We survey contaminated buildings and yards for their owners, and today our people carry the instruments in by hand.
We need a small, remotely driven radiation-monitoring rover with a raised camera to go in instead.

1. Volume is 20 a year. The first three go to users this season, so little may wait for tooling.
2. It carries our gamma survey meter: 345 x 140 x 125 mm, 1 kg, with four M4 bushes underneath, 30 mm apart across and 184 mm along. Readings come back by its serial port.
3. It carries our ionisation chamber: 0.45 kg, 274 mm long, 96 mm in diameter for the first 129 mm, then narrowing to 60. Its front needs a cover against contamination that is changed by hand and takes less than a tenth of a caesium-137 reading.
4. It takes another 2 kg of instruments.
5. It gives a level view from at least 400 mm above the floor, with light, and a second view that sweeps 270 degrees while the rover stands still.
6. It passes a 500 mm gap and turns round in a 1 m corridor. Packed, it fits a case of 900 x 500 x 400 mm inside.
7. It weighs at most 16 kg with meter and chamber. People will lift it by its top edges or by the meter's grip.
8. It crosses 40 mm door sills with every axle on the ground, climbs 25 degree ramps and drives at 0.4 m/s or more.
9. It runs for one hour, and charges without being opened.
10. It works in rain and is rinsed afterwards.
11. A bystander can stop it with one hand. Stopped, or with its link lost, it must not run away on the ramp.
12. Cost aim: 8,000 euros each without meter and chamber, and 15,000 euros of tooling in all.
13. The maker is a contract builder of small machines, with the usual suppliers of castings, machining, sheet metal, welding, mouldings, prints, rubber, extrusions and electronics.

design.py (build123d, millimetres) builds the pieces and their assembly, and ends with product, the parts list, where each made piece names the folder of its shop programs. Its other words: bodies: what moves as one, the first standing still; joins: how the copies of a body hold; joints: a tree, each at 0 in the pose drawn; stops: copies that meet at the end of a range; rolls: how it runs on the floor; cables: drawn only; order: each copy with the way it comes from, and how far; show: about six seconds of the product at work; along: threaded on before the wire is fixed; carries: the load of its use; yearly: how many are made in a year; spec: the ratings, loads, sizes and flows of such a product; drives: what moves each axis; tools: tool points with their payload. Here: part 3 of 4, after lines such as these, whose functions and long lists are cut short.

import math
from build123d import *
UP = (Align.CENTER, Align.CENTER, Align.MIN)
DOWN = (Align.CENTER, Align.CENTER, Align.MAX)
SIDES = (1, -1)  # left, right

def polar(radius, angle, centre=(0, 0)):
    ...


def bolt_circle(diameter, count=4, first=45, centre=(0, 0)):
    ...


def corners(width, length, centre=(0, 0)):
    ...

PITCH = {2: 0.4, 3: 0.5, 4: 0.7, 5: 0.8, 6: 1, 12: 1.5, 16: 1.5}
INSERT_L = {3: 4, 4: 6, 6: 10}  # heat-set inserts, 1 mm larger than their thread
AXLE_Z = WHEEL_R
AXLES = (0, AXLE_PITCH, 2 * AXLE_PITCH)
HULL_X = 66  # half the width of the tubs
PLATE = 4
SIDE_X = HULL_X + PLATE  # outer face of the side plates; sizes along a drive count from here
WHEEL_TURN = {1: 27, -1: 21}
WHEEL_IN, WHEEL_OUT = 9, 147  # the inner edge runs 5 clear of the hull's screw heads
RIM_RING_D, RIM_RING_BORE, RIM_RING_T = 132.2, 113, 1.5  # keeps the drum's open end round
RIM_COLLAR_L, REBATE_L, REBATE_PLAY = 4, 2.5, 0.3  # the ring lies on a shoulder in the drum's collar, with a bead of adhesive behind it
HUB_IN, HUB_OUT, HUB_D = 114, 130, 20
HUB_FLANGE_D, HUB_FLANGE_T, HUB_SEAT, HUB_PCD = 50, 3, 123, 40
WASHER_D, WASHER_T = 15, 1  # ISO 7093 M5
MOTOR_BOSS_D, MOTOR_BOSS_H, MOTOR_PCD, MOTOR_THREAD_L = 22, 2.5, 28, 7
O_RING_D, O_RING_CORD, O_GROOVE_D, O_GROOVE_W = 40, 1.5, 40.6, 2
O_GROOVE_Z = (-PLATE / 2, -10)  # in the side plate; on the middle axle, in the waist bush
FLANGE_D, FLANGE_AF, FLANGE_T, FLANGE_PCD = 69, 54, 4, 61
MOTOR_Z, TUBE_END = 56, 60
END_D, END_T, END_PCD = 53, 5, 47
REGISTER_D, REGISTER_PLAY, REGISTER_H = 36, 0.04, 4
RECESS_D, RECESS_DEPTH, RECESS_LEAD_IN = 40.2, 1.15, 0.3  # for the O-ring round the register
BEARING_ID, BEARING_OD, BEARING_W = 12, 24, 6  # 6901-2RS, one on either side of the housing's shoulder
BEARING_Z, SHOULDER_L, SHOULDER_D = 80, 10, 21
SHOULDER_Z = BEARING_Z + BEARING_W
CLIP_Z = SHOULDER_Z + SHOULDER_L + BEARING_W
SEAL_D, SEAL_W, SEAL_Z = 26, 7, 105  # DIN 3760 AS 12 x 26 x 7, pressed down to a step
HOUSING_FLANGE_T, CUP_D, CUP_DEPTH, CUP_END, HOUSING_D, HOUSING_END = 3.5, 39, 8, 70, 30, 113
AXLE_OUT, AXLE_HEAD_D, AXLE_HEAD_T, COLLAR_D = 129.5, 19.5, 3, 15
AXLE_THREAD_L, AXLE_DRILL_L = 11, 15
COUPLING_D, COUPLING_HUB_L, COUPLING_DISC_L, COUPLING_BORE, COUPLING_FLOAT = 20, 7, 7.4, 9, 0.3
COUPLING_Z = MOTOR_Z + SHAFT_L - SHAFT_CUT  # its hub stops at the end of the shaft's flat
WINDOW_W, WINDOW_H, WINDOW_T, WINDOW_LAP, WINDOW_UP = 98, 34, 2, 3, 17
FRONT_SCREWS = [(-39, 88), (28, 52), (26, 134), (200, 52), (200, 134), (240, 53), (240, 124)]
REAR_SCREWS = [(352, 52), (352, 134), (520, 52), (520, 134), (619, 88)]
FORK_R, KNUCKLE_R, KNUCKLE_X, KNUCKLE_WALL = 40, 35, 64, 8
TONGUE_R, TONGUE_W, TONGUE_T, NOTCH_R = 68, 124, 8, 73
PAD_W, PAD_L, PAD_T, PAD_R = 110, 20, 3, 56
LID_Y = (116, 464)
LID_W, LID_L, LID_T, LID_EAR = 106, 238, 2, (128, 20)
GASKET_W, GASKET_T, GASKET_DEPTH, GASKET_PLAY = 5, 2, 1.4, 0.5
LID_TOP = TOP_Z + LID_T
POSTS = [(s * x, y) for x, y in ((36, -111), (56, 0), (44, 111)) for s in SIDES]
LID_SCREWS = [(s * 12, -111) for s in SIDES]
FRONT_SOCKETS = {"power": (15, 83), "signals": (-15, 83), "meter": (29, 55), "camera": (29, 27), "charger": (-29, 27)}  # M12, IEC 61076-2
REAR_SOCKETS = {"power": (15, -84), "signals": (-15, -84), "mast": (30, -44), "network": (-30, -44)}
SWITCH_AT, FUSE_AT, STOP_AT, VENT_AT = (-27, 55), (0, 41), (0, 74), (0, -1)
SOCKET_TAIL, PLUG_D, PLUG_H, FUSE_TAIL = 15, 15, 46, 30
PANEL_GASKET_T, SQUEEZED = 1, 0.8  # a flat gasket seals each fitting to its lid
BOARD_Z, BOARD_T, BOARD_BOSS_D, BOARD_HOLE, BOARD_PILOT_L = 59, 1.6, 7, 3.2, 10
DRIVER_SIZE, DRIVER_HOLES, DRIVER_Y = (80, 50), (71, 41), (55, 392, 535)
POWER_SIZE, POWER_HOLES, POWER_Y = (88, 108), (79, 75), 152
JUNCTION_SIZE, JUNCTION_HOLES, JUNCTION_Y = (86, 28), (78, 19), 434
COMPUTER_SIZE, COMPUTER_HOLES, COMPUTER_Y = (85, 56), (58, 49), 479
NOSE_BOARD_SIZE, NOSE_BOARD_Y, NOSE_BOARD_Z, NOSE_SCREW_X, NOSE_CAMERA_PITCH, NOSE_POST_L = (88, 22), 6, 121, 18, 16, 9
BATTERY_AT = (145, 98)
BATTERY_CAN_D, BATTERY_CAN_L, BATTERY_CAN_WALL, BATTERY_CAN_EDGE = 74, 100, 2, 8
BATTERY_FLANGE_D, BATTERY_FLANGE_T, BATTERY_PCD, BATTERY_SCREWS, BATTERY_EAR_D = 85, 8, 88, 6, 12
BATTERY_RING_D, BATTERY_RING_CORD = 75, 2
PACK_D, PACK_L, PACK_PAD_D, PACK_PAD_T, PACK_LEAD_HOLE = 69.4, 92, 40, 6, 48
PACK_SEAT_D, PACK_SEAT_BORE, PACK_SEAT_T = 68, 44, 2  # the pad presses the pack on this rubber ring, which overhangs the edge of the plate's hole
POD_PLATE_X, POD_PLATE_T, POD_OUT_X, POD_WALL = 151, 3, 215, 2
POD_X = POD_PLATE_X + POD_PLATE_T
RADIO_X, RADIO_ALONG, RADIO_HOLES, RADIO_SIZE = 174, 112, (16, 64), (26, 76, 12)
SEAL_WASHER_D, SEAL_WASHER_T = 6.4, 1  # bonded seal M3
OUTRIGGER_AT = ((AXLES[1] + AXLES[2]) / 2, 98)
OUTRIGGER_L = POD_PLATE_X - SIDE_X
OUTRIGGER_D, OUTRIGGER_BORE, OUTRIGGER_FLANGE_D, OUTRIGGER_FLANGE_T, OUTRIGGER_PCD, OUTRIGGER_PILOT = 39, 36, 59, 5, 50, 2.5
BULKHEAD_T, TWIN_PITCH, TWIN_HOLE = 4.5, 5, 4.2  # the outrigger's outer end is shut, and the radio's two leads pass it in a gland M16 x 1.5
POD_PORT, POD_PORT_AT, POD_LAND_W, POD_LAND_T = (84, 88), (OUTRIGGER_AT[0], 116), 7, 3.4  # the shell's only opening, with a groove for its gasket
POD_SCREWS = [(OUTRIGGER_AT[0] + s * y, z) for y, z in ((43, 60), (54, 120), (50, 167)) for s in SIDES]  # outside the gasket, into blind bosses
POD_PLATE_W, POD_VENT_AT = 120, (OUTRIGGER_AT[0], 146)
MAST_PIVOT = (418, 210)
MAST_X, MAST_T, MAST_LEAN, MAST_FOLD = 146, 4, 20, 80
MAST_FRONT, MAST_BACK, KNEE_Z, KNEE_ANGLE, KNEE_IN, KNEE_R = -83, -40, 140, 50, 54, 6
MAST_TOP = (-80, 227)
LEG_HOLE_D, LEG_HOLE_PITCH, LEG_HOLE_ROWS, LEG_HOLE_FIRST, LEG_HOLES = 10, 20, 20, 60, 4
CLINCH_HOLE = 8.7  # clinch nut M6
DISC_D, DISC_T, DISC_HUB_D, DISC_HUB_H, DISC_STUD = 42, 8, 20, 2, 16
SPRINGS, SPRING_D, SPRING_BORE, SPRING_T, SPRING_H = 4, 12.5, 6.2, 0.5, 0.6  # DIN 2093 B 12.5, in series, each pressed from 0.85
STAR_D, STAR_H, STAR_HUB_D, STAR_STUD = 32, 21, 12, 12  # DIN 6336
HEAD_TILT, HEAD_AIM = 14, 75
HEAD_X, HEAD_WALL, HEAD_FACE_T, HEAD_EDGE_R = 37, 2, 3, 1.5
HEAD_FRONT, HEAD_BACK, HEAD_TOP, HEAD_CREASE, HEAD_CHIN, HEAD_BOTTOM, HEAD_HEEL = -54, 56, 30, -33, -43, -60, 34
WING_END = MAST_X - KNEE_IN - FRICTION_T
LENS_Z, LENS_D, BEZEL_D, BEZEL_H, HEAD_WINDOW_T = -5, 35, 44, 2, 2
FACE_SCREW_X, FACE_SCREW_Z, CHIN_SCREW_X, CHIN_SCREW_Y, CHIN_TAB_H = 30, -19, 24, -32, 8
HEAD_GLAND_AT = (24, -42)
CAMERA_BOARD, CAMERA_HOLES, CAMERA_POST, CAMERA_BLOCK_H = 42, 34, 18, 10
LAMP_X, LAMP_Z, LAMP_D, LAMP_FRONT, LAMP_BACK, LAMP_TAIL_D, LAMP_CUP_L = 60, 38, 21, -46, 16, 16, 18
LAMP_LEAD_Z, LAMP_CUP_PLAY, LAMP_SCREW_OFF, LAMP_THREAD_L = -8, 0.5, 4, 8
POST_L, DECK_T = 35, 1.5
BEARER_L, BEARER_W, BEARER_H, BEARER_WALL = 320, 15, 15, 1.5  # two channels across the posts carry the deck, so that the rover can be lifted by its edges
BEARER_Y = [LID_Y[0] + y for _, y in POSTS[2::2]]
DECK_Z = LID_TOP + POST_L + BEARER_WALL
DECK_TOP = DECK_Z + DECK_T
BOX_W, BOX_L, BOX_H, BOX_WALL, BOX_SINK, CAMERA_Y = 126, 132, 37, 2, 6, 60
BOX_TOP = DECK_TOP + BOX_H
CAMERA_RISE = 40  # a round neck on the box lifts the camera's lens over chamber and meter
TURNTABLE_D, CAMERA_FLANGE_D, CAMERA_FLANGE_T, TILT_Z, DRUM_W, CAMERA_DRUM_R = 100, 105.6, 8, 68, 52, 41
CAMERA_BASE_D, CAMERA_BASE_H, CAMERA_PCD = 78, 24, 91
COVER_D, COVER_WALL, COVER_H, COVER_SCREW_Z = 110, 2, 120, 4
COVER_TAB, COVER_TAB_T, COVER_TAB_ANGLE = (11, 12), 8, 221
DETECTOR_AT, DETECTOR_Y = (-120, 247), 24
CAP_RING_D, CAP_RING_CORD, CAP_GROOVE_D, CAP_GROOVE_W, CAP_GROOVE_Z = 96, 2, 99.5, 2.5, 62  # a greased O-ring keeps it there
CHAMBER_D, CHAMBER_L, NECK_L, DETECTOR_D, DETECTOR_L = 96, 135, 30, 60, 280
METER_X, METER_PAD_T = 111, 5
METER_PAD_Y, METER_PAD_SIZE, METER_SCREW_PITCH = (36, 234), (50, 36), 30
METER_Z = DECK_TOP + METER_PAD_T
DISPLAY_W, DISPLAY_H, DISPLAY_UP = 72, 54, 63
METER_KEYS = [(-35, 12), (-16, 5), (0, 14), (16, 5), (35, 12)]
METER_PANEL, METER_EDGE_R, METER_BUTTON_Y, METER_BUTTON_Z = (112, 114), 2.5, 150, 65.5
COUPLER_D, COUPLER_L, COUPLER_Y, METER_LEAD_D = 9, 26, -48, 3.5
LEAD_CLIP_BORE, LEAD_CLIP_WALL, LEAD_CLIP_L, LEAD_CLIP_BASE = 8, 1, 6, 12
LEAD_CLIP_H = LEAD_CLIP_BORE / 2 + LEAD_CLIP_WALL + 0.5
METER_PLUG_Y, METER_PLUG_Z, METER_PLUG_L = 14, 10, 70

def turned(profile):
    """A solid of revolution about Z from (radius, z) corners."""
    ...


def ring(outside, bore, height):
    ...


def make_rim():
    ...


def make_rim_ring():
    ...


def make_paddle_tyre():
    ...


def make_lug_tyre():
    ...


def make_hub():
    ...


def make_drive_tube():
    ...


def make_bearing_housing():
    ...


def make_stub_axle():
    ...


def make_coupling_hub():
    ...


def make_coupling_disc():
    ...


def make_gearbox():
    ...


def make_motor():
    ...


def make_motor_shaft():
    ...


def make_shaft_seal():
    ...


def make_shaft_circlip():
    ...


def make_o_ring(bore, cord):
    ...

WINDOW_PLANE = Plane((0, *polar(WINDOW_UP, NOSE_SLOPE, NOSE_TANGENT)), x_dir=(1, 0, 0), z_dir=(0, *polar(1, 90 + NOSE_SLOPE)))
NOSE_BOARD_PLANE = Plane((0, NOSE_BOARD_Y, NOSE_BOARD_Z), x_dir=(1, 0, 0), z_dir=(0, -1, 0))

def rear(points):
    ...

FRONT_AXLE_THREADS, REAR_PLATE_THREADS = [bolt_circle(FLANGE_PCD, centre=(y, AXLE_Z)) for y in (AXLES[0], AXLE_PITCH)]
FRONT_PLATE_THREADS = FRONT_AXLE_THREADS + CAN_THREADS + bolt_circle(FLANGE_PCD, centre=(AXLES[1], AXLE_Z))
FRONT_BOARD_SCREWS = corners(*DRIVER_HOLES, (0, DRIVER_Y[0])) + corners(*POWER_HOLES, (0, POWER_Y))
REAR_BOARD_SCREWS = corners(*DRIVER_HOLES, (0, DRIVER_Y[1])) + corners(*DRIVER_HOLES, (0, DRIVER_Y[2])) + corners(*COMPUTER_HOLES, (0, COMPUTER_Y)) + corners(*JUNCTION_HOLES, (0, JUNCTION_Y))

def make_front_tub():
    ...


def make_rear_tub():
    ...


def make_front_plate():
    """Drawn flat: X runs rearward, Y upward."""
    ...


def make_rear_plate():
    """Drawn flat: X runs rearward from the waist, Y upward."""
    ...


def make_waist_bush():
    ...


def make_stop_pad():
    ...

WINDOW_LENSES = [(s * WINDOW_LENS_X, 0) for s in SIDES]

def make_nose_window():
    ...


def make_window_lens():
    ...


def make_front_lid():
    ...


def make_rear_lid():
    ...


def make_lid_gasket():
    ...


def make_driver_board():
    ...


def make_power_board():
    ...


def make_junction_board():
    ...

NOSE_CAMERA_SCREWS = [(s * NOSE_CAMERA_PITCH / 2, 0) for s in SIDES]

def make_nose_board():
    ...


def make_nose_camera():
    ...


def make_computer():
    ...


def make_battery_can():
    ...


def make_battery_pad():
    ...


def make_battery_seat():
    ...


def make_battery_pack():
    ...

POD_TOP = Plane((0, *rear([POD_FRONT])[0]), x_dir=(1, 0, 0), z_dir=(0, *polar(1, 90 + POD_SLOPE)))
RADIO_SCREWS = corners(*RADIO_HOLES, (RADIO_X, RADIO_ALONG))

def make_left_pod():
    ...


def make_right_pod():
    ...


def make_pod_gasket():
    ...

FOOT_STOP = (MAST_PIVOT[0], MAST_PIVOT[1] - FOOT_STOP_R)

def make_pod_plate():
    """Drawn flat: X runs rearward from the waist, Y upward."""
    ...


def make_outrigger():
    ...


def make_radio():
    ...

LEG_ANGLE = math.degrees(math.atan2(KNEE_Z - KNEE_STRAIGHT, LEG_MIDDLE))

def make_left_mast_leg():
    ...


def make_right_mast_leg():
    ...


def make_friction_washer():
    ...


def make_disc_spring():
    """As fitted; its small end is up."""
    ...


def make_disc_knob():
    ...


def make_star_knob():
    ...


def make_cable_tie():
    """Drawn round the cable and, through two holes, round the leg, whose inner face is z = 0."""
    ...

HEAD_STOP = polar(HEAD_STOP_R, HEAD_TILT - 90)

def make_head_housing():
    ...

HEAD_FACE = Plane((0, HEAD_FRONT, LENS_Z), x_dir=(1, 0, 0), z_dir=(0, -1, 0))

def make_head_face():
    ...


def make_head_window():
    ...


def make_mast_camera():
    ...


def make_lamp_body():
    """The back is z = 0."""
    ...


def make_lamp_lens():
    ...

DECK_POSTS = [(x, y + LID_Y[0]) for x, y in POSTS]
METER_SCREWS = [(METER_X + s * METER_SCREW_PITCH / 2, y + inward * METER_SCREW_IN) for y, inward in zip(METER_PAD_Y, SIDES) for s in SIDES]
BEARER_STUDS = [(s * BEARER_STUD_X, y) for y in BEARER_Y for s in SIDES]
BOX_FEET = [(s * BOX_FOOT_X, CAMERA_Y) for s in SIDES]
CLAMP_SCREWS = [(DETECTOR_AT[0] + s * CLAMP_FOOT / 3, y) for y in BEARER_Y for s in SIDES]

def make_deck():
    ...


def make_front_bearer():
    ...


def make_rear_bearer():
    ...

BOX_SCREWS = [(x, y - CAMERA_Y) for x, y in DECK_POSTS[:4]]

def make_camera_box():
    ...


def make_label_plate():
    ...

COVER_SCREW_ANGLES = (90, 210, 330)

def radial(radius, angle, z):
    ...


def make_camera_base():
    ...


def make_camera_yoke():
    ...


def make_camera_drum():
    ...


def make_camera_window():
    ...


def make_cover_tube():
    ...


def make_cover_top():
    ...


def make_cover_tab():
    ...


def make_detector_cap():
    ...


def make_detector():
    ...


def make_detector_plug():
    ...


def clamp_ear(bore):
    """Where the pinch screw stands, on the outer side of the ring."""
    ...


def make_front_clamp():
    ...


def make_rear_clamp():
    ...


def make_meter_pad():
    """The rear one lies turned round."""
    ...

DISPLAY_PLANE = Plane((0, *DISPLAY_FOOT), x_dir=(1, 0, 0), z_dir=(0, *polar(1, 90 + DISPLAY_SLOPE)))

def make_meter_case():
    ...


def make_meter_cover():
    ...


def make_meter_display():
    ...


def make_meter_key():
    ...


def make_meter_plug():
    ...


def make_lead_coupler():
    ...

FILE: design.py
def make_lead_clip():
    """About the coupler's axis; its foot points along Y."""
    with BuildPart() as clip:
        with BuildSketch():
            Circle(LEAD_CLIP_BORE / 2 + LEAD_CLIP_WALL)
            with Locations((0, LEAD_CLIP_H)):
                Rectangle(LEAD_CLIP_BASE, 1.2, align=(Align.CENTER, Align.MAX))
            Circle(LEAD_CLIP_BORE / 2, mode=Mode.SUBTRACT)
            Rectangle(LEAD_CLIP_BORE / 2, LEAD_CLIP_BORE, align=(Align.CENTER, Align.MAX), mode=Mode.SUBTRACT)
        extrude(amount=LEAD_CLIP_L)
    return clip.part


# ---------------------------------------------------------------- standard parts


def screw(d, length, head, key=0, point=0):
    """Head as (radius, z) corners; a hexagon socket of size key, or a cross recess."""
    tip = [(0, -length), (0.1 * d, -length), (d / 2, point - length)] if point else [(0, -length), (0.39 * d, -length), (d / 2, 0.12 * d - length)]
    top = head[-1][1]
    with BuildPart() as part:
        add(turned([*tip, (d / 2, 0), *head, (0, top)]))
        with BuildSketch(Plane.XY.offset(top)):
            if key:
                RegularPolygon(key / 2, 6, major_radius=False)
            else:
                Rectangle(d, d / 5)
                Rectangle(d / 5, d)
        extrude(amount=-0.55 * top, mode=Mode.SUBTRACT)
    return part.part


def make_cap_screw(d, length):
    head, key = {2: (3.8, 1.5), 3: (5.5, 2.5), 4: (7, 3)}[d]
    return screw(d, length, [(head / 2, 0), (head / 2, 0.9 * d), (0.45 * head, d)], key)


def make_button_screw(d, length):
    return screw(d, length, [(0.95 * d, 0), (0.95 * d, 0.08 * d), (0.86 * d, 0.22 * d), (0.65 * d, 0.42 * d), (0.39 * d, 0.55 * d)], {3: 2, 4: 2.5, 5: 3}[d])


def make_tapping_screw(d, length):
    return screw(d, length, [(0.95 * d, 0), (0.95 * d, 0.48 * d), (0.62 * d, 0.83 * d)], point=0.8 * d)


def make_insert(d):
    return turned([(d / 2, -INSERT_L[d]), (d / 2 + 0.5, -INSERT_L[d]), (d / 2 + 0.5, 0), (d / 2, 0)])


def make_clinch_nut(d, hole, body, height):
    return turned([(d / 2, -0.9), (hole / 2, -0.9), (hole / 2, 0), (body / 2, 0), (body / 2, height), (d / 2, height)])


def nut(flats, height, bore):
    with BuildPart() as part:
        with BuildSketch():
            RegularPolygon(flats / 2, 6, major_radius=False)
            Circle(bore / 2, mode=Mode.SUBTRACT)
        extrude(amount=height)
    return part.part


def make_clinch_stud(d, length):
    with BuildPart() as stud:
        Cylinder(d / 2, length, align=UP)
        chamfer(stud.edges().group_by(Axis.Z)[-1], 0.1 * d)
    return stud.part


def make_lock_nut():
    """M3, with a nylon ring."""
    with BuildPart() as lock_nut:
        add(nut(5.5, 2.4, 3))
        add(turned([(1.5, 2.4), (2.6, 2.4), (2.2, 4), (1.5, 4)]))
    return lock_nut.part


def make_standoff():
    with BuildPart() as standoff:
        with BuildSketch():
            RegularPolygon(3.5, 6, major_radius=False)
        extrude(amount=POST_L)
        Cylinder(2, 8, align=DOWN)
        with Locations((0, 0, POST_L)):
            Cylinder(2, 10, align=DOWN, mode=Mode.SUBTRACT)
    return standoff.part


def make_gland():
    with BuildPart() as gland:
        add(turned([(3.6, -8), (6, -8), (6, 0), (7.2, 0), (7.2, 15), (6.4, 19), (4.6, 21), (3.6, 21)]))
        add(nut(15, 5, 12))
        with Locations((0, 0, 6)):
            add(nut(15, 7, 12))
    return gland.part


def make_twin_gland():
    with BuildPart() as gland:
        add(turned([(0, -8), (8, -8), (8, 0), (9.2, 0), (9.2, 17), (8.4, 21), (6.4, 23), (0, 23)]))
        add(nut(19, 5, 16))
        with Locations((0, 0, 7)):
            add(nut(19, 8, 16))
        with GridLocations(TWIN_PITCH, 0, 2, 1):
            Cylinder(TWIN_HOLE / 2, 50, mode=Mode.SUBTRACT)
    return gland.part


def make_vent():
    with BuildPart() as vent:
        add(turned([(3, -8), (6, -8), (6, 0), (7.5, 0), (7.5, 6), (6.5, 7), (0, 7), (0, 3), (3, 3)]))
        add(nut(17, 3, 12))
    return vent.part


def make_gland_nut():
    return nut(17, 5, 12)


def make_socket():
    with BuildPart() as socket:
        add(turned([(0, -SOCKET_TAIL), (8, -SOCKET_TAIL), (8, 0), (10, 0), (10, 4), (6, 4), (6, -5), (4.2, -5), (4.2, 3.5), (0, 3.5)]))
        with Locations(*[(x, y, 3.5) for x, y in bolt_circle(5.5)]):
            Cylinder(0.55, 8, align=DOWN, mode=Mode.SUBTRACT)
    return socket.part


def make_plug():
    r = PLUG_D / 2
    with BuildPart() as moulding:
        add(turned([(4.3, -4), (6, -4), (6, 4), (r, 4), (r, 15), (r - 1.5, 15), (r - 1.5, 17), (r - 0.5, 17), (r - 0.5, PLUG_H - 14), (r - 2.5, PLUG_H), (0, PLUG_H), (0, 4), (4.3, 4)]))
        with BuildSketch(Plane.XY.offset(4)):  # flutes of the coupling nut
            with PolarLocations(r + 0.6, 8):
                Circle(1.2)
        extrude(amount=11, mode=Mode.SUBTRACT)
    return moulding.part


def make_fuse_holder():
    with BuildPart() as holder:
        add(turned([(0, 6 - FUSE_TAIL), (5, 6 - FUSE_TAIL), (5, -12), (6, -12), (6, 0), (8, 0), (8, 3), (6.5, 3), (6.5, 11), (5.5, 12), (0, 12)]))
        with Locations((0, 0, 12)):
            Box(16, 1.5, 2, align=DOWN, mode=Mode.SUBTRACT)  # the cap turns with a coin
        with GridLocations(6, 0, 2, 1):
            Box(0.8, 4.8, FUSE_TAIL, align=DOWN)
    return holder.part


def make_socket_nut():
    return nut(19, 3, 16)


def make_stop_body():
    with BuildPart() as body:
        add(turned([(0, -9.5), (8, -9.5), (8, 0), (10, 0), (10, 4), (9, 5), (6.7, 5), (6.7, 0), (0, 0)]))
    return body.part


def make_stop_head():
    with BuildPart() as head:
        with Locations((0, 0, 13)):
            Cylinder(15, 14, align=UP)
        fillet(head.edges().group_by(Axis.Z)[-1], 7)
        with Locations((0, 0, 4)):
            Cylinder(6.6, 10, align=UP)
    return head.part


def make_stop_nut():
    return ring(20, 16, 4)


def make_stop_contacts():
    with BuildPart() as contacts:
        Box(20, 20, 18.5, align=DOWN)
        fillet(contacts.edges().filter_by(Axis.Z), 2)
        with Locations(*[(0, s * 6, -18.5) for s in SIDES]):
            Box(2.8, 0.5, 6, align=DOWN)
    return contacts.part


def make_switch_body():
    with BuildPart() as body:
        Box(29, 17.5, 20, align=DOWN)
        Cylinder(6, 12, align=UP)
        with Locations((0, 0, 3)):
            Cylinder(4.4, 9, align=UP, mode=Mode.SUBTRACT)
        with Locations((-9.5, 0, -20), (0, 0, -20)):
            Box(0.8, 6.3, 8, align=DOWN)
    return body.part


def make_switch_lever():
    with BuildPart() as lever:
        Sphere(4.3)
        Cone(2, 3, 19, align=UP)
        with Locations((0, 0, 19)):
            Sphere(3)
    return lever.part


def make_switch_nut():
    return nut(14, 2.5, 12)


# ---------------------------------------------------------------- places


def across(x, y, z, side):
    """Z points outward on that side of the robot, from the plane at x."""
    return Location(Plane((side * x, y, z), x_dir=(0, side, 0), z_dir=(side, 0, 0)))


def flat_on(x, thickness, side, y=0):
    """A flat piece stands upright with its inner face at x."""
    return Location(Plane.YZ.offset(x if side > 0 else -x - thickness).shift_origin((x if side > 0 else -x - thickness, y, 0)))


def on(places, points, z=0):
    return [place * Pos(x, y, z) for place in places for x, y in points]


FLIP = Rot(180, 0, 0)
REAR = Pos(0, AXLES[1], 0)
DRIVES = [across(SIDE_X, y, AXLE_Z, s) for y in AXLES for s in SIDES]
WHEELS = [place * Rot(0, 0, WHEEL_TURN[s]) for place, s in zip(DRIVES, SIDES * 3)]
MOTORS = [place * Pos(0, 0, MOTOR_Z) * Rot(0, 0, 90 - 90 * s) for place, s in zip(DRIVES, SIDES * 3)]  # the left socket is up, the right one down
CANS = [across(SIDE_X, *BATTERY_AT, s) for s in SIDES]
OUTRIGGERS = [across(SIDE_X, *OUTRIGGER_AT, s) for s in SIDES]
LIDS = [Pos(0, y, LID_TOP) for y in LID_Y]
PODS = REAR * Location(POD_TOP)
MAST = Pos(0, *MAST_PIVOT) * Rot(-MAST_LEAN, 0, 0)
HEAD = MAST * Pos(0, *MAST_TOP) * Rot(MAST_LEAN - HEAD_TILT, 0, 0)
LAMPS = [HEAD * Location(Plane((s * LAMP_X, LAMP_BACK, LAMP_Z), x_dir=(1, 0, 0), z_dir=(0, -1, 0))) for s in SIDES]
HEAD_CAMERA = HEAD * Location(HEAD_FACE.offset(-HEAD_FACE_T - CAMERA_POST - BOARD_T))
GLANDS = [HEAD * across(HEAD_X, *HEAD_GLAND_AT, s) for s in SIDES]
ON_GASKET = [place * Pos(0, 0, SQUEEZED) for place in LIDS]
POD_VENTS = [across(POD_PLATE_X, *POD_VENT_AT, s) * FLIP for s in SIDES]
VENTS = on(ON_GASKET, [VENT_AT]) + on(POD_VENTS, [(0, 0)], SQUEEZED)
BULKHEADS = on(OUTRIGGERS, [(0, 0)], OUTRIGGER_L + OUTRIGGER_PILOT)
POWER_SOCKETS = [place * Pos(*sockets["power"]) for place, sockets in zip(ON_GASKET, (FRONT_SOCKETS, REAR_SOCKETS))]
SIGNAL_SOCKETS = on(ON_GASKET[:1], [FRONT_SOCKETS[name] for name in ("signals", "meter", "camera")]) + on(ON_GASKET[1:], [REAR_SOCKETS[name] for name in ("signals", "mast", "network")])
CHARGER, FUSE = on(ON_GASKET[:1], [FRONT_SOCKETS["charger"], FUSE_AT])
SWITCH = LIDS[0] * Pos(*SWITCH_AT, -LID_T - SQUEEZED)
RADIO_HEADS = on([PODS], [(s * x, y) for s in SIDES for x, y in RADIO_SCREWS], SEAL_WASHER_T)
CAMERA = Pos(0, CAMERA_Y, BOX_TOP + CAMERA_RISE)
DETECTOR = Location(Plane((DETECTOR_AT[0], DETECTOR_Y, DETECTOR_AT[1]), x_dir=(1, 0, 0), z_dir=(0, 1, 0)))
CLAMPS = [Pos(DETECTOR_AT[0], y, DETECTOR_AT[1]) for y in BEARER_Y]
METER = Pos(METER_X, 0, METER_Z)
LEAD_X = BOX_W / 2 + METER_LEAD_D / 2 + 0.3
COUPLER = Location(Plane((LEAD_X + 3, COUPLER_Y, DECK_TOP + LEAD_CLIP_H), x_dir=(1, 0, 0), z_dir=(0, 1, 0)))


def ties(side):
    """Through the lowest and the highest pair of holes in a leg's upright part."""
    return [MAST * Location(Plane((side * MAST_X, *polar(LEG_HOLE_FIRST + k * LEG_HOLE_PITCH, LEG_ANGLE)), x_dir=(0, *polar(1, LEG_ANGLE - 90)), z_dir=(side, 0, 0))) for k in (0, LEG_HOLES - 1)]


if __name__ == "__main__":
    def copies(piece, places):
        return [place * piece for place in places]

    def along(places, z):
        return [place * Pos(0, 0, z) for place in places]

    def on_sides(x, points, frame=Pos()):
        return [frame * across(x, y, z, s) for s in SIDES for y, z in points]

    def from_below(points):
        """On the underside of the deck, or of a bearer where there is one."""
        return [Pos(x, y, DECK_Z - BEARER_WALL * (y in BEARER_Y)) * FLIP for x, y in points]

    bearings = [place * Pos(0, 0, z) for place in DRIVES for z in (BEARING_Z, SHOULDER_Z + SHOULDER_L)]
    nose_board, boards = Location(NOSE_BOARD_PLANE), Pos(0, 0, BOARD_Z)
    stop, grip = ON_GASKET[1] * Pos(*STOP_AT), LID_T + SQUEEZED
    springs = [place * Pos(0, 0, (k + k % 2) * SPRING_H) * Rot(180 * (k % 2), 0, 0) for place in on_sides(POD_X, [MAST_PIVOT]) for k in range(SPRINGS)]
    display = METER * Location(DISPLAY_PLANE)

    assembly = Compound(children=[
        Pos() * make_front_tub(),  # Front tub-1
        REAR * make_rear_tub(),  # Rear tub-1
        *copies(make_front_plate(), [flat_on(HULL_X, PLATE, s) for s in SIDES]),  # Front plate
        *copies(make_rear_plate(), [flat_on(HULL_X, PLATE, s, AXLES[1]) for s in SIDES]),  # Rear plate
        *copies(make_tapping_screw(4.2, 16), on_sides(SIDE_X, FRONT_SCREWS) + on_sides(SIDE_X, REAR_SCREWS)),  # Hull screw
        *copies(make_waist_bush(), on_sides(KNUCKLE_X, [(AXLES[1], AXLE_Z)])),  # Waist bush
        *copies(make_stop_pad(), [Pos(0, AXLES[1] - PAD_R, AXLE_Z + z) for z in (TONGUE_T / 2, -TONGUE_T / 2 - PAD_T)]),  # Stop pad
        Location(WINDOW_PLANE.offset(-WINDOW_T)) * make_nose_window(),  # Nose window-1
        *copies(make_window_lens(), on([Location(WINDOW_PLANE)], WINDOW_LENSES)),  # Window lens
        nose_board * make_nose_board(),  # Nose board-1
        nose_board * Pos(0, 0, BOARD_T) * make_nose_camera(),  # Nose camera-1
        *copies(make_cap_screw(2, 5), on([nose_board * FLIP], NOSE_CAMERA_SCREWS)),  # Nose camera screw
        *copies(make_driver_board(), on([boards], [(0, y) for y in DRIVER_Y])),  # Driver board
        boards * Pos(0, POWER_Y) * make_power_board(),  # Power board-1
        boards * Pos(0, JUNCTION_Y) * make_junction_board(),  # Junction board-1
        boards * Pos(0, COMPUTER_Y) * make_computer(),  # Computer-1
        *copies(make_tapping_screw(2.9, 9.5), on([nose_board * FLIP], [(s * NOSE_SCREW_X, 0) for s in SIDES]) + on([boards], FRONT_BOARD_SCREWS + REAR_BOARD_SCREWS, BOARD_T) + on([HEAD_CAMERA * FLIP], corners(CAMERA_HOLES, CAMERA_HOLES))),  # Board screw
        *copies(make_insert(4), on(LIDS, POSTS + LID_SCREWS, -LID_T)),  # Lid insert
        *copies(make_lid_gasket(), along(LIDS, -LID_T - GASKET_DEPTH)),  # Lid gasket
        LIDS[0] * Pos(0, 0, -LID_T) * make_front_lid(),  # Front lid-1
        LIDS[1] * Pos(0, 0, -LID_T) * make_rear_lid(),  # Rear lid-1
        *copies(make_button_screw(4, 8), on(LIDS[:1], LID_SCREWS) + on(LIDS[1:], POSTS + LID_SCREWS)),  # Lid screw
        *copies(make_gland(), GLANDS),  # Gland
        *copies(make_vent(), VENTS),  # Vent
        *copies(make_gland_nut(), along(GLANDS, -HEAD_WALL - 5) + along(VENTS[:2], -grip - 5) + along(POD_VENTS, -POD_PLATE_T - 5)),  # Gland nut
        CHARGER * make_socket(),  # Charging socket-1
        *copies(make_socket(), POWER_SOCKETS),  # Power socket
        *copies(make_socket(), SIGNAL_SOCKETS),  # Signal socket
        *copies(make_socket_nut(), along([CHARGER, *POWER_SOCKETS, *SIGNAL_SOCKETS], -grip - 3)),  # Socket nut
        *copies(make_plug(), POWER_SOCKETS),  # Power plug
        *copies(make_plug(), SIGNAL_SOCKETS),  # Signal plug
        *copies(ring(16, 12, PANEL_GASKET_T), on(LIDS[:1], [FUSE_AT]) + on(LIDS, [VENT_AT]) + [SWITCH] + POD_VENTS),  # Small gasket
        *copies(ring(20, 16, PANEL_GASKET_T), on(LIDS[:1], FRONT_SOCKETS.values()) + on(LIDS[1:], [*REAR_SOCKETS.values(), STOP_AT]) + BULKHEADS),  # Large gasket
        FUSE * make_fuse_holder(),  # Fuse holder-1
        FUSE * Pos(0, 0, -grip - 2.5) * make_switch_nut(),  # Fuse holder nut-1
        stop * make_stop_body(),  # Stop button body-1
        stop * make_stop_head(),  # Stop button head-1
        stop * Pos(0, 0, -grip - 4) * make_stop_nut(),  # Stop button nut-1
        stop * Pos(0, 0, -9.5) * make_stop_contacts(),  # Stop button contacts-1
        SWITCH * make_switch_body(),  # Main switch body-1
        SWITCH * Pos(0, 0, 7.8) * Rot(0, -13, 0) * make_switch_lever(),  # Main switch lever-1
        SWITCH * Pos(0, 0, grip) * make_switch_nut(),  # Main switch nut-1
        *copies(make_drive_tube(), DRIVES),  # Drive tube
        *copies(make_o_ring(O_RING_D, O_RING_CORD), [place * Pos(0, 0, O_GROOVE_Z[k // 2 == 1]) for k, place in enumerate(DRIVES)]),  # Tube O-ring
        *copies(make_cap_screw(4, 8), on(DRIVES, bolt_circle(FLANGE_PCD), FLANGE_T)),  # Flange screw
        *copies(make_gearbox(), along(DRIVES, MOTOR_Z)),  # Gearbox
        *copies(make_motor(), MOTORS),  # Motor
        *copies(make_motor_shaft(), along(WHEELS, MOTOR_Z)),  # Motor shaft
        *copies(make_cap_screw(3, 14), on(DRIVES, bolt_circle(MOTOR_PCD), TUBE_END + REGISTER_H)),  # Motor screw
        *copies(make_coupling_hub(), along(WHEELS, COUPLING_Z)),  # Coupling hub
        *copies(make_coupling_disc(), along(WHEELS, COUPLING_Z + COUPLING_HUB_L + COUPLING_FLOAT)),  # Coupling disc
        *copies(make_stub_axle(), WHEELS),  # Stub axle
        *copies(make_o_ring(REGISTER_D, O_RING_CORD), along(DRIVES, TUBE_END + RECESS_DEPTH / 2)),  # Housing O-ring
        *copies(make_bearing_housing(), DRIVES),  # Bearing housing
        *copies(make_cap_screw(3, 8), on(DRIVES, bolt_circle(END_PCD, first=0), TUBE_END + HOUSING_FLANGE_T)),  # Housing screw
        *copies(ring(BEARING_OD, 16.4, BEARING_W), bearings),  # Bearing outer ring
        *copies(ring(15.8, BEARING_ID, BEARING_W), bearings),  # Bearing inner ring
        *copies(make_shaft_circlip(), along(WHEELS, CLIP_Z)),  # Shaft circlip
        *copies(make_shaft_seal(), [place * FLIP for place in along(DRIVES, SEAL_Z + SEAL_W)]),  # Shaft seal
        *copies(make_hub(), WHEELS),  # Hub
        *copies(make_rim(), WHEELS),  # Rim
        *copies(make_rim_ring(), along(WHEELS, WHEEL_IN + REBATE_L - RIM_RING_T)),  # Rim ring
        *copies(make_insert(4), [place * FLIP for place in on(WHEELS, bolt_circle(HUB_PCD), HUB_SEAT)]),  # Rim insert
        *copies(make_button_screw(4, 10), [place * FLIP for place in on(WHEELS, bolt_circle(HUB_PCD), HUB_SEAT - HUB_FLANGE_T)]),  # Hub screw
        *copies(make_paddle_tyre(), WHEELS),  # Paddle tyre
        *copies(make_lug_tyre(), WHEELS),  # Lug tyre
        *copies(ring(WASHER_D, 5.3, WASHER_T), along(WHEELS, HUB_OUT)),  # Wheel washer
        *copies(make_button_screw(5, 10), along(WHEELS, HUB_OUT + WASHER_T)),  # Wheel screw
        *copies(make_battery_can(), CANS),  # Battery can
        *copies(make_cap_screw(4, 12), on(CANS, bolt_circle(BATTERY_PCD, BATTERY_SCREWS, 0), BATTERY_FLANGE_T)),  # Can screw
        *copies(make_o_ring(BATTERY_RING_D, BATTERY_RING_CORD), along(CANS, 0.375 * BATTERY_RING_CORD)),  # Can O-ring
        *copies(make_battery_seat(), CANS),  # Battery seat
        *copies(make_battery_pack(), along(CANS, PACK_SEAT_T)),  # Battery pack
        *copies(make_battery_pad(), along(CANS, BATTERY_CAN_L - BATTERY_CAN_WALL - PACK_PAD_T)),  # Battery pad
        *copies(make_outrigger(), OUTRIGGERS),  # Outrigger
        *copies(make_button_screw(4, 10), on([place * FLIP for place in OUTRIGGERS], bolt_circle(OUTRIGGER_PCD), PLATE) + on(OUTRIGGERS, bolt_circle(OUTRIGGER_PCD), OUTRIGGER_L + POD_PLATE_T)),  # Outrigger screw
        *copies(make_twin_gland(), along(BULKHEADS, SQUEEZED)),  # Twin gland
        *copies(make_pod_plate(), [flat_on(POD_PLATE_X, POD_PLATE_T, s, AXLES[1]) for s in SIDES]),  # Pod plate
        REAR * make_left_pod(),  # Left pod-1
        REAR * make_right_pod(),  # Right pod-1
        *copies(make_pod_gasket(), on_sides(POD_X + GASKET_DEPTH - GASKET_T, [POD_PORT_AT])),  # Pod gasket
        *copies(make_insert(4), [place * FLIP for place in on_sides(POD_X, POD_SCREWS)]),  # Pod insert
        *copies(make_button_screw(4, 8), [place * FLIP for place in on_sides(POD_PLATE_X, POD_SCREWS)]),  # Pod screw
        *copies(make_radio(), on([PODS], [(s * RADIO_X, RADIO_ALONG) for s in SIDES], -POD_WALL)),  # Radio
        *copies(ring(SEAL_WASHER_D, 3.1, SEAL_WASHER_T), along(RADIO_HEADS, -SEAL_WASHER_T)),  # Sealing washer
        *copies(make_button_screw(3, 8), RADIO_HEADS),  # Radio screw
        *copies(make_cap_screw(3, 4), [place * FLIP for place in on_sides(POD_PLATE_X, [FOOT_STOP])]),  # Fold stop
        MAST * Pos(MAST_X, 0, 0) * make_left_mast_leg(),  # Left mast leg-1
        MAST * Pos(-MAST_X, 0, 0) * make_right_mast_leg(),  # Right mast leg-1
        *copies(make_clinch_nut(6, CLINCH_HOLE, 11, 4), [place * FLIP for place in on_sides(MAST_X, [MAST_PIVOT])]),  # Clinch nut
        *copies(make_friction_washer(), on_sides(MAST_X + MAST_T, [MAST_PIVOT]) + on_sides(WING_END, [(0, 0)], HEAD)),  # Friction washer
        *copies(make_disc_spring(), springs),  # Disc spring
        *copies(make_disc_knob(), on_sides(POD_X + SPRINGS * SPRING_H, [MAST_PIVOT])),  # Disc knob
        *copies(make_star_knob(), on_sides(MAST_X - KNEE_IN + MAST_T, [(0, 0)], HEAD)),  # Star knob
        *copies(make_cable_tie(), ties(1) + ties(-1)),  # Cable tie
        HEAD * make_head_housing(),  # Head housing-1
        HEAD * make_head_face(),  # Head face-1
        HEAD * Location(HEAD_FACE.offset(BEZEL_H - HEAD_WINDOW_T)) * make_head_window(),  # Head window-1
        HEAD_CAMERA * make_mast_camera(),  # Mast camera-1
        *copies(make_tapping_screw(2.9, 9.5), on([HEAD * Location(HEAD_FACE)], [(s * FACE_SCREW_X, FACE_SCREW_Z - LENS_Z) for s in SIDES]) + [HEAD * Pos(s * CHIN_SCREW_X, CHIN_SCREW_Y, HEAD_BOTTOM) * FLIP for s in SIDES]),  # Face screw
        *copies(make_insert(6), on_sides(WING_END, [(0, 0)], HEAD)),  # Pivot insert
        *copies(make_insert(3), on_sides(WING_END, [HEAD_STOP], HEAD)),  # Stop insert
        *copies(make_cap_screw(3, 4), on_sides(WING_END, [HEAD_STOP], HEAD)),  # Aim stop
        *copies(make_lamp_body(), LAMPS),  # Lamp body
        *copies(make_lamp_lens(), LAMPS),  # Lamp lens
        *copies(make_button_screw(3, 8), [place * Pos(0, -LAMP_SCREW_OFF, -HEAD_WALL) * FLIP for place in LAMPS]),  # Lamp screw
        *copies(ring(8, 4.1, BEARER_WALL), on(LIDS[:1], POSTS[:2])),  # Post shim
        *copies(make_standoff(), on(LIDS[:1], POSTS[:2], BEARER_WALL) + on(LIDS[:1], POSTS[2:])),  # Standoff
        Pos(0, 0, DECK_Z) * make_deck(),  # Deck-1
        Pos(0, BEARER_Y[0], DECK_Z) * FLIP * make_front_bearer(),  # Front bearer-1
        Pos(0, BEARER_Y[1], DECK_Z) * FLIP * make_rear_bearer(),  # Rear bearer-1
        *copies(make_clinch_stud(3, 8), [Pos(x, y, DECK_TOP) * FLIP for x, y in BEARER_STUDS]),  # Bearer stud
        *copies(make_lock_nut(), from_below(BEARER_STUDS)),  # Bearer nut
        *copies(make_button_screw(4, 10), on([Pos(0, 0, DECK_TOP)], DECK_POSTS[4:])),  # Deck screw
        Pos(0, CAMERA_Y, DECK_TOP) * make_camera_box(),  # Camera box-1
        Location(Plane.XZ.offset(BOX_L / 2 - CAMERA_Y)) * Pos(0, DECK_TOP + BOX_H / 2) * make_label_plate(),  # Label plate-1
        *copies(make_cap_screw(4, 40), on([CAMERA], BOX_SCREWS, -CAMERA_RISE - BOX_SINK)),  # Box screw
        CAMERA * make_camera_base(),  # Camera base-1
        CAMERA * make_camera_yoke(),  # Camera yoke-1
        CAMERA * Pos(0, 0, TILT_Z) * make_camera_drum(),  # Camera drum-1
        CAMERA * Pos(0, 0, TILT_Z) * make_camera_window(),  # Camera window-1
        *copies(make_button_screw(3, 8), [place * FLIP for place in on([CAMERA], bolt_circle(CAMERA_PCD, 3, 30), -3)] + [CAMERA * Location(radial(COVER_D / 2, angle, COVER_SCREW_Z)) for angle in COVER_SCREW_ANGLES]),  # Camera screw
        CAMERA * make_cover_tube(),  # Cover tube-1
        CAMERA * Pos(0, 0, COVER_H) * make_cover_top(),  # Cover top-1
        CAMERA * Rot(0, 0, COVER_TAB_ANGLE) * make_cover_tab(),  # Cover tab-1
        DETECTOR * make_detector(),  # Detector-1
        DETECTOR * make_detector_plug(),  # Detector plug-1
        DETECTOR * make_detector_cap(),  # Detector cap-1
        DETECTOR * Pos(0, 0, CAP_GROOVE_Z + CAP_GROOVE_W / 2) * make_o_ring(CAP_RING_D, CAP_RING_CORD),  # Cap O-ring-1
        CLAMPS[0] * make_front_clamp(),  # Front clamp-1
        CLAMPS[1] * make_rear_clamp(),  # Rear clamp-1
        *copies(make_tapping_screw(4.2, 13), from_below(CLAMP_SCREWS + BOX_FEET)),  # Clamp screw
        *copies(make_tapping_screw(4.2, 22), [place * Pos(clamp_ear(bore), 0, 9) for place, bore in zip(CLAMPS, (CHAMBER_D, DETECTOR_D))]),  # Pinch screw
        *copies(make_meter_pad(), [Pos(METER_X, y, DECK_TOP) * Rot(0, 0, turn) for y, turn in zip(METER_PAD_Y, (0, 180))]),  # Meter pad
        METER * make_meter_case(),  # Meter case-1
        METER * make_meter_cover(),  # Meter cover-1
        display * Pos(0, DISPLAY_UP, -5) * make_meter_display(),  # Meter display-1
        *copies(make_meter_key(), on([display], METER_KEYS, -3) + on([METER], [(0, METER_BUTTON_Y)], METER_BUTTON_Z - 3)),  # Meter key
        METER * Location(Plane.XZ.offset(-METER_PLUG_Y)) * Pos(0, METER_PLUG_Z) * make_meter_plug(),  # Meter plug-1
        *copies(make_cap_screw(4, 14), from_below(METER_SCREWS)),  # Meter screw
        COUPLER * make_lead_coupler(),  # Lead coupler-1
        COUPLER * Pos(0, 0, COUPLER_L - LEAD_CLIP_L) * make_lead_clip(),  # Lead clip-1
    ])


# ---------------------------------------------------------------- product

LEFT, RIGHT, AHEAD, ASTERN, ABOVE, BELOW = [1, 0, 0], [-1, 0, 0], [0, -1, 0], [0, 1, 0], [0, 0, 1], [0, 0, -1]
WHEEL_NAMES = [f"{axle} {side} wheel" for axle in ("front", "middle", "rear") for side in ("left", "right")]
WHEEL_HOSTS = ["front"] * 4 + ["rear"] * 2
YELLOW, BLACK = "#dcc832 paint", "black plastic"


def point(place, *local):
    return [round(c, 2) for c in (place * Pos(*local)).position]


def way(place, *local):
    return [round(c, 4) for c in (place * Pos(*local)).position - place.position]


def names(piece, first, last=None):
    return [f"{piece}-{k}" for k in range(first, (last or first) + 1)]


def of_set(k, **counts):
    """The copies of the k-th of several like sub-assemblies."""
    return [copy for piece, count in counts.items() for copy in names(piece.replace("_", " "), count * (k - 1) + 1, count * k)]


def made(name, material, finish, **more):
    return {name: {"folder": name.lower().replace(" ", "_"), "material": material, "finish": finish, **more}}


def bought(name, sold_as, finish=None, material=None, grams=None, **more):
    return {name: {"bought": sold_as, **{key: value for key, value in (("finish", finish), ("material", material), ("grams", grams)) if value}, **more}}


def thread(d, start, end, male=False, pitch=None):
    return {"male": male, "d": d, "pitch": pitch or PITCH[d], "from": list(start), "to": list(end)}


def tapped(d, points, z0, z1):
    return [thread(d, (x, y, z0), (x, y, z1)) for x, y in points]


def put(copies, source=None, travel=40, **more):
    return {"put": [copies] if isinstance(copies, str) else copies, **({"from": source, "travel": travel} if source else {}), **more}


def group(name, *steps):
    return {"group": name, "steps": list(steps)}


# Idle it runs at 72 rpm on 0.12 A; through its gears' 73 % it gives 2.3 N m an ampere: 3 N m at 1.4 A, and 3.6 at the drivers' limit of 1.7 A.
GEAR_MOTOR = "planetary gear motor 36 mm, 24 V, 60 rpm, 3 N m at 1.4 A, encoder"
COUPLING = "Oldham coupling 20 mm, 7 N m, greased"
PAN_TILT = "pan-tilt camera with a stepper motor and worm on each axis, 12 V 10 W"
SURVEY_METER = "hand-held gamma survey meter with serial port and four M4 mounting bushes"
PROBE = "ionisation chamber 96 mm, with preamplifier"
LAMP = "LED spot lamp 12 V 3 W, IP67"
GLAND = "nylon cable gland M12, watertight"
FUSE_HOLDER = "watertight panel fuse holder for a 12 mm hole, 16 A, with a 5 x 20 fuse, 12.5 A slow"
STOP_BUTTON = "latching emergency stop button for a 16 mm hole, one break contact, 3 A, IP67"
MAIN_SWITCH = "watertight toggle switch for a 12 mm hole, on-off, 15 A at 28 V dc"
SOCKET_THREADS = [thread(16, (0, 0, 0), (0, 0, -SOCKET_TAIL), True), thread(12, (0, 0, 4), (0, 0, -5), pitch=1)]
AL, SHEET_AL, NYLON = "aluminium 6061-T6", "aluminium 5052-H32", "PA12"

PIECES = {
    **made("Front tub", NYLON, YELLOW),
    **made("Rear tub", NYLON, YELLOW),
    **made("Front plate", AL, YELLOW, threads=tapped(4, FRONT_PLATE_THREADS, PLATE, 0)),
    **made("Rear plate", AL, YELLOW, threads=tapped(4, REAR_PLATE_THREADS, PLATE, 0)),
    **made("Waist bush", "PA6", "white plastic"),
    **made("Stop pad", "rubber NR", "black rubber"),
    **made("Nose window", "acrylic", "#17130f plastic"),
    **made("Nose board", "FR4", "black plastic"),
    **made("Driver board", "FR4", "green plastic"),
    **made("Power board", "FR4", "green plastic"),
    **made("Junction board", "FR4", "green plastic"),
    **made("Lid gasket", "foam", "black rubber"),
    **made("Front lid", SHEET_AL, YELLOW),
    **made("Rear lid", SHEET_AL, YELLOW),
    **made("Drive tube", AL, "aluminium", threads=tapped(3, bolt_circle(END_PCD, first=0), TUBE_END, TUBE_END - END_T)),
    **made("Stub axle", "stainless steel 420", "stainless steel", threads=tapped(5, [(0, 0)], AXLE_OUT, AXLE_OUT - AXLE_THREAD_L)),
    **made("Bearing housing", AL, "aluminium"),
    **made("Hub", AL, "black paint"),
    **made("Rim", "PA6-GF30", BLACK),
    **made("Rim ring", AL, "black paint"),
    **made("Paddle tyre", "rubber NR", "black rubber"),
    **made("Lug tyre", "rubber NR", "black rubber"),
    **made("Battery can", NYLON, YELLOW),
    **made("Battery pad", "foam", "black rubber"),
    **made("Battery seat", "rubber NR", "black rubber"),
    **made("Outrigger", AL, "aluminium", threads=tapped(4, bolt_circle(OUTRIGGER_PCD), 0, OUTRIGGER_FLANGE_T) + tapped(4, bolt_circle(OUTRIGGER_PCD), OUTRIGGER_L, OUTRIGGER_L - OUTRIGGER_FLANGE_T)
           + tapped(16, [(0, 0)], OUTRIGGER_L + OUTRIGGER_PILOT, OUTRIGGER_L + OUTRIGGER_PILOT - BULKHEAD_T)),
    **made("Pod plate", AL, YELLOW, threads=tapped(3, rear([FOOT_STOP]), POD_PLATE_T, 0)),
    **made("Left pod", NYLON, YELLOW),
    **made("Right pod", NYLON, YELLOW),
    **made("Pod gasket", "foam", "black rubber"),
    **made("Left mast leg", SHEET_AL, YELLOW),
    **made("Right mast leg", SHEET_AL, YELLOW),
    **made("Friction washer", "rubber NR", "black rubber"),
    **made("Head housing", NYLON, YELLOW),
    **made("Head face", NYLON, YELLOW),
    **made("Head window", "acrylic", "clear"),
    **made("Deck", AL, YELLOW),
    **made("Front bearer", "aluminium 6063-T6", YELLOW),
    **made("Rear bearer", "aluminium 6063-T6", YELLOW),
    **made("Camera box", NYLON, BLACK),
    **made("Label plate", "acrylic", "white plastic"),
    **made("Cover tube", "acrylic", "clear"),
    **made("Cover top", "acrylic", "clear"),
    **made("Cover tab", "acrylic", "#d8d8d4 plastic"),
    **made("Detector cap", "HDPE", "white plastic"),
    **made("Front clamp", NYLON, BLACK),
    **made("Rear clamp", NYLON, BLACK),
    **made("Meter pad", "ASA", BLACK),
    **bought("Gearbox", GEAR_MOTOR, "steel", "steel", 182, threads=tapped(3, bolt_circle(MOTOR_PCD), 0, -MOTOR_THREAD_L)),
    **bought("Motor", GEAR_MOTOR, "zinc steel", "steel", 227),
    **bought("Motor shaft", GEAR_MOTOR, "steel", "steel", 11),
    **bought("Coupling hub", f"hub of an {COUPLING}, 8 mm D-bore", "steel", "steel", 15),
    **bought("Coupling disc", f"bronze disc of an {COUPLING}", "brass", "bronze", 11),
    **bought("Bearing outer ring", "BEARING 6901"),
    **bought("Bearing inner ring", "BEARING 6901"),
    **bought("Shaft circlip", "shaft circlip DIN 471 12 x 1, groove 11.5 x 1.1", "blackened steel", "spring steel", 0.5, flexible=True),
    **bought("Shaft seal", "radial shaft seal DIN 3760 AS 12 x 26 x 7, NBR", "black rubber", "rubber NBR", 5),
    **bought("Tube O-ring", f"ORING {O_RING_D}x{O_RING_CORD}"),
    **bought("Housing O-ring", f"ORING {REGISTER_D}x{O_RING_CORD}"),
    **bought("Cap O-ring", f"ORING {CAP_RING_D}x{CAP_RING_CORD}"),
    **bought("Can O-ring", f"ORING {BATTERY_RING_D}x{BATTERY_RING_CORD}"),
    **bought("Battery pack", "LiFePO4 battery pack 12.8 V 3.3 Ah, 15 A, with thermistor and a protection board for two in series", "blue plastic", "plastic", 360),
    **bought("Computer", "single-board computer, 12 V 6 W, three network ports, RS-485 and RS-232, with heat sink", "green paint", "FR4", 60),
    **bought("Radio", "wireless LAN video server with antenna, composite video input and network port, 12 V 2 W", "aluminium", "aluminium", 30, threads=tapped(3, corners(*RADIO_HOLES), 0, -7)),
    **bought("Nose camera", "board camera 12 V 1 W, wide angle, composite video", BLACK, "plastic", 8, threads=tapped(2, NOSE_CAMERA_SCREWS, 0, 5)),
    **bought("Mast camera", "network board camera 12 V 2 W, with lens, supply terminals and a spare terminal", "#141a2e plastic", "plastic", 40),
    **bought("Lamp body", LAMP, "black paint", "aluminium", 30, threads=tapped(3, [(0, -LAMP_SCREW_OFF)], 0, LAMP_THREAD_L)),
    **bought("Lamp lens", LAMP, "clear", "glass", 1),
    **bought("Camera base", PAN_TILT, "silver paint", "plastic", 170, threads=tapped(3, bolt_circle(CAMERA_PCD, 3, 30), 0, 6.5)
             + [thread(3, (*polar(CAMERA_FLANGE_D / 2, a), COVER_SCREW_Z), (*polar(CAMERA_FLANGE_D / 2 - 7, a), COVER_SCREW_Z)) for a in COVER_SCREW_ANGLES]),
    **bought("Camera yoke", PAN_TILT, "silver paint", "plastic", 110),
    **bought("Camera drum", PAN_TILT, "silver paint", "plastic", 110),
    **bought("Camera window", PAN_TILT, "#1c1a22 plastic", "plastic", 10),
    **bought("Detector", PROBE, "aluminium", "aluminium", 440),
    **bought("Detector plug", PROBE, BLACK, "plastic", 10),
    **bought("Meter case", SURVEY_METER, "#8c8a88 plastic", "plastic", 720, threads=tapped(4, [(x - METER_X, y) for x, y in METER_SCREWS], 0, 9)),
    **bought("Meter cover", SURVEY_METER, "#55565a plastic", "plastic", 200),
    **bought("Meter display", SURVEY_METER, "#2c2826 plastic", "glass", 50),
    **bought("Meter key", SURVEY_METER, "#a9b4b2 plastic", "plastic", 1),
    **bought("Meter plug", SURVEY_METER, BLACK, "plastic", 15),
    **bought("Gland", GLAND, BLACK, "PA6", 4, threads=[thread(12, (0, 0, 0), (0, 0, -8), True)]),
    **bought("Twin gland", "nylon cable gland M16 with an insert for two cables of 3 to 4 mm, watertight", BLACK, "PA6", 6, threads=[thread(16, (0, 0, 0), (0, 0, -8), True)]),
    **bought("Vent", "membrane vent M12, IP67", BLACK, "PA6", 2, threads=[thread(12, (0, 0, 0), (0, 0, -8), True)]),
    **bought("Gland nut", "nylon locknut M12 x 1.5", BLACK, "PA6", 1, threads=tapped(12, [(0, 0)], 5, 0)),

    **bought("Charging socket", "watertight charging socket M12, B-coded, 4 A, nylon, with pigtail", BLACK, "PA6", 6, threads=SOCKET_THREADS),
    **bought("Power socket", "watertight panel socket M12, L-coded, five poles, 16 A, nylon, with pigtail", BLACK, "PA6", 6, threads=SOCKET_THREADS),
    **bought("Signal socket", "watertight panel socket M12, A-coded, 3 to 12 poles, 1.5 A, nylon, with pigtail", BLACK, "PA6", 6, threads=SOCKET_THREADS),
    **bought("Small gasket", "flat gasket 16 x 12 x 1, NBR", "black rubber", "rubber NBR", 0.1),
    **bought("Large gasket", "flat gasket 20 x 16 x 1, NBR", "black rubber", "rubber NBR", 0.1),
    **bought("Socket nut", "nylon locknut M16 x 1.5", BLACK, "PA6", 1, threads=tapped(16, [(0, 0)], 3, 0)),
    **bought("Power plug", "moulded plug of a cordset M12, L-coded, five poles, 16 A", BLACK, "plastic", 12, threads=[thread(12, (0, 0, 4), (0, 0, -4), True, 1)]),
    **bought("Signal plug", "moulded plug of a cordset M12, A-coded, 3 to 12 poles, 1.5 A", BLACK, "plastic", 12, threads=[thread(12, (0, 0, 4), (0, 0, -4), True, 1)]),
    **bought("Lead coupler", "in-line coupler 9 mm on the meter's lead", "nickel", "brass", 6),
    **bought("Lead clip", "self-adhesive nylon cable clip for 8 mm", "white plastic", "PA6", 0.4, flexible=True),
    **bought("Fuse holder", FUSE_HOLDER, BLACK, "plastic", 7, threads=[thread(12, (0, 0, 0), (0, 0, -12), True, 1)]),
    **bought("Fuse holder nut", FUSE_HOLDER, BLACK, "plastic", 0.5, threads=[thread(12, (0, 0, 2.5), (0, 0, 0), pitch=1)]),
    **bought("Stop button body", STOP_BUTTON, BLACK, "plastic", 5, threads=[thread(16, (0, 0, 0), (0, 0, -9.5), True, 1)]),
    **bought("Stop button head", STOP_BUTTON, "red plastic", "plastic", 6),
    **bought("Stop button nut", STOP_BUTTON, BLACK, "plastic", 1.5, threads=[thread(16, (0, 0, 4), (0, 0, 0), pitch=1)]),
    **bought("Stop button contacts", STOP_BUTTON, BLACK, "plastic", 5),
    **bought("Main switch body", MAIN_SWITCH, BLACK, "plastic", 18, threads=[thread(12, (0, 0, 12), (0, 0, 0), True, 1)]),
    **bought("Main switch lever", MAIN_SWITCH, "nickel", "brass", 4),
    **bought("Main switch nut", MAIN_SWITCH, "nickel", "brass", 1, threads=[thread(12, (0, 0, 2.5), (0, 0, 0), pitch=1)]),
    **bought("Disc knob", "knurled knob 42 mm with steel collar and stud M6 x 16", BLACK, "plastic", 23, threads=[thread(6, (0, 0, 0), (0, 0, -DISC_STUD), True)]),
    **bought("Star knob", "star knob 32, M6x12 stud, DIN 6336", BLACK, "plastic", 15, threads=[thread(6, (0, 0, 0), (0, 0, -STAR_STUD), True)]),
    **bought("Standoff", "hexagon standoff M4 x 35, male and female, aluminium", "aluminium", "aluminium", 4, threads=[thread(4, (0, 0, 0), (0, 0, -8), True), thread(4, (0, 0, POST_L), (0, 0, POST_L - 10))]),
    **bought("Post shim", "shim ring DIN 988, 4 x 8 x 1.5", "stainless steel", "stainless steel", 0.4),
    **bought("Wheel screw", "ISO7380 M5x10", "stainless steel"),
    **bought("Wheel washer", "large washer ISO7093 M5, 15 x 1", "stainless steel", "stainless steel", 1.2),
    **bought("Disc spring", "disc spring DIN 2093 B, 12.5 x 6.2 x 0.5, 293 N", "blackened steel", "spring steel", 0.36, flexible=True),
    **bought("Sealing washer", "bonded sealing washer M3, 6.4 x 1, stainless with NBR lip", "stainless steel", "stainless steel", 0.2),
    **bought("Window lens", "lamp lens for a 5 mm hole", "#5a3420 plastic", "plastic", 0.1),
    **bought("Face screw", "TAPPING 2.9x9.5", "stainless steel"),
    **bought("Cable tie", "cable tie 2.5 x 100, nylon", BLACK, "PA6", 0.3, flexible=True),
    # Screws in metal threads are set in threadlocker.
    **{name: {"bought": size} for size, users in {
        "TAPPING 2.9x9.5": ["Board screw"], "TAPPING 4.2x13": ["Clamp screw"], "TAPPING 4.2x16": ["Hull screw"], "TAPPING 4.2x22": ["Pinch screw"],
        "ISO4762 M2x5": ["Nose camera screw"], "ISO4762 M3x4": ["Aim stop", "Fold stop"], "ISO4762 M3x8": ["Housing screw"], "ISO4762 M3x14": ["Motor screw"],
        "ISO4762 M4x8": ["Flange screw"], "ISO4762 M4x12": ["Can screw"], "ISO4762 M4x14": ["Meter screw"], "ISO4762 M4x40": ["Box screw"],
        "ISO7380 M3x8": ["Radio screw", "Camera screw", "Lamp screw"], "ISO7380 M4x8": ["Lid screw", "Pod screw"], "ISO7380 M4x10": ["Hub screw", "Outrigger screw", "Deck screw"], "ISO10511 M3": ["Bearer nut"],
        "INSERT M3x4": ["Stop insert"], "INSERT M4x6": ["Lid insert", "Rim insert", "Pod insert"], "INSERT M6x10": ["Pivot insert"], "STUD M3x8": ["Bearer stud"], "CLINCH M6": ["Clinch nut"]}.items() for name in users},
}


def drive_copies(k):
    return of_set(k, Drive_tube=1, Gearbox=1, Motor=1, Motor_screw=4, Flange_screw=4, Bearing_housing=1, Housing_screw=4, Bearing_outer_ring=2, Shaft_seal=1) + names("Tube O-ring", k) + names("Housing O-ring", k)


def wheel_copies(k):
    return of_set(k, Motor_shaft=1, Coupling_hub=1, Coupling_disc=1, Stub_axle=1, Bearing_inner_ring=2, Shaft_circlip=1, Hub=1, Rim=1, Rim_ring=1, Rim_insert=4, Hub_screw=4, Paddle_tyre=1, Lug_tyre=1, Wheel_washer=1, Wheel_screw=1)


def pairs(*pieces):
    return [copy for piece in pieces for copy in names(piece, 1, 2)]


def singles(*pieces):
    return [f"{piece}-1" for piece in pieces]


LEGS = singles("Left mast leg", "Right mast leg")
FOLD_KNOBS, AIM_KNOBS, SLACKEN = ["left fold knob", "right fold knob"], ["left aim knob", "right aim knob"], 180
LID_FITTINGS = [singles("Vent", "Charging socket", "Power socket", "Fuse holder") + names("Signal socket", 1, 3), ["Vent-2", "Power socket-2", *names("Signal socket", 4, 6)]]
LID_NUTS = [["Gland nut-3", "Fuse holder nut-1", *names("Socket nut", 1, 2), *names("Socket nut", 4, 6)], ["Gland nut-4", "Socket nut-3", *names("Socket nut", 7, 9)]]
LID_SEALS = [pairs("Small gasket") + names("Large gasket", 1, 5), ["Small gasket-3", *names("Large gasket", 6, 10)]]
LID_PLUGS = [of_set(k, Power_plug=1, Signal_plug=3) for k in (1, 2)]
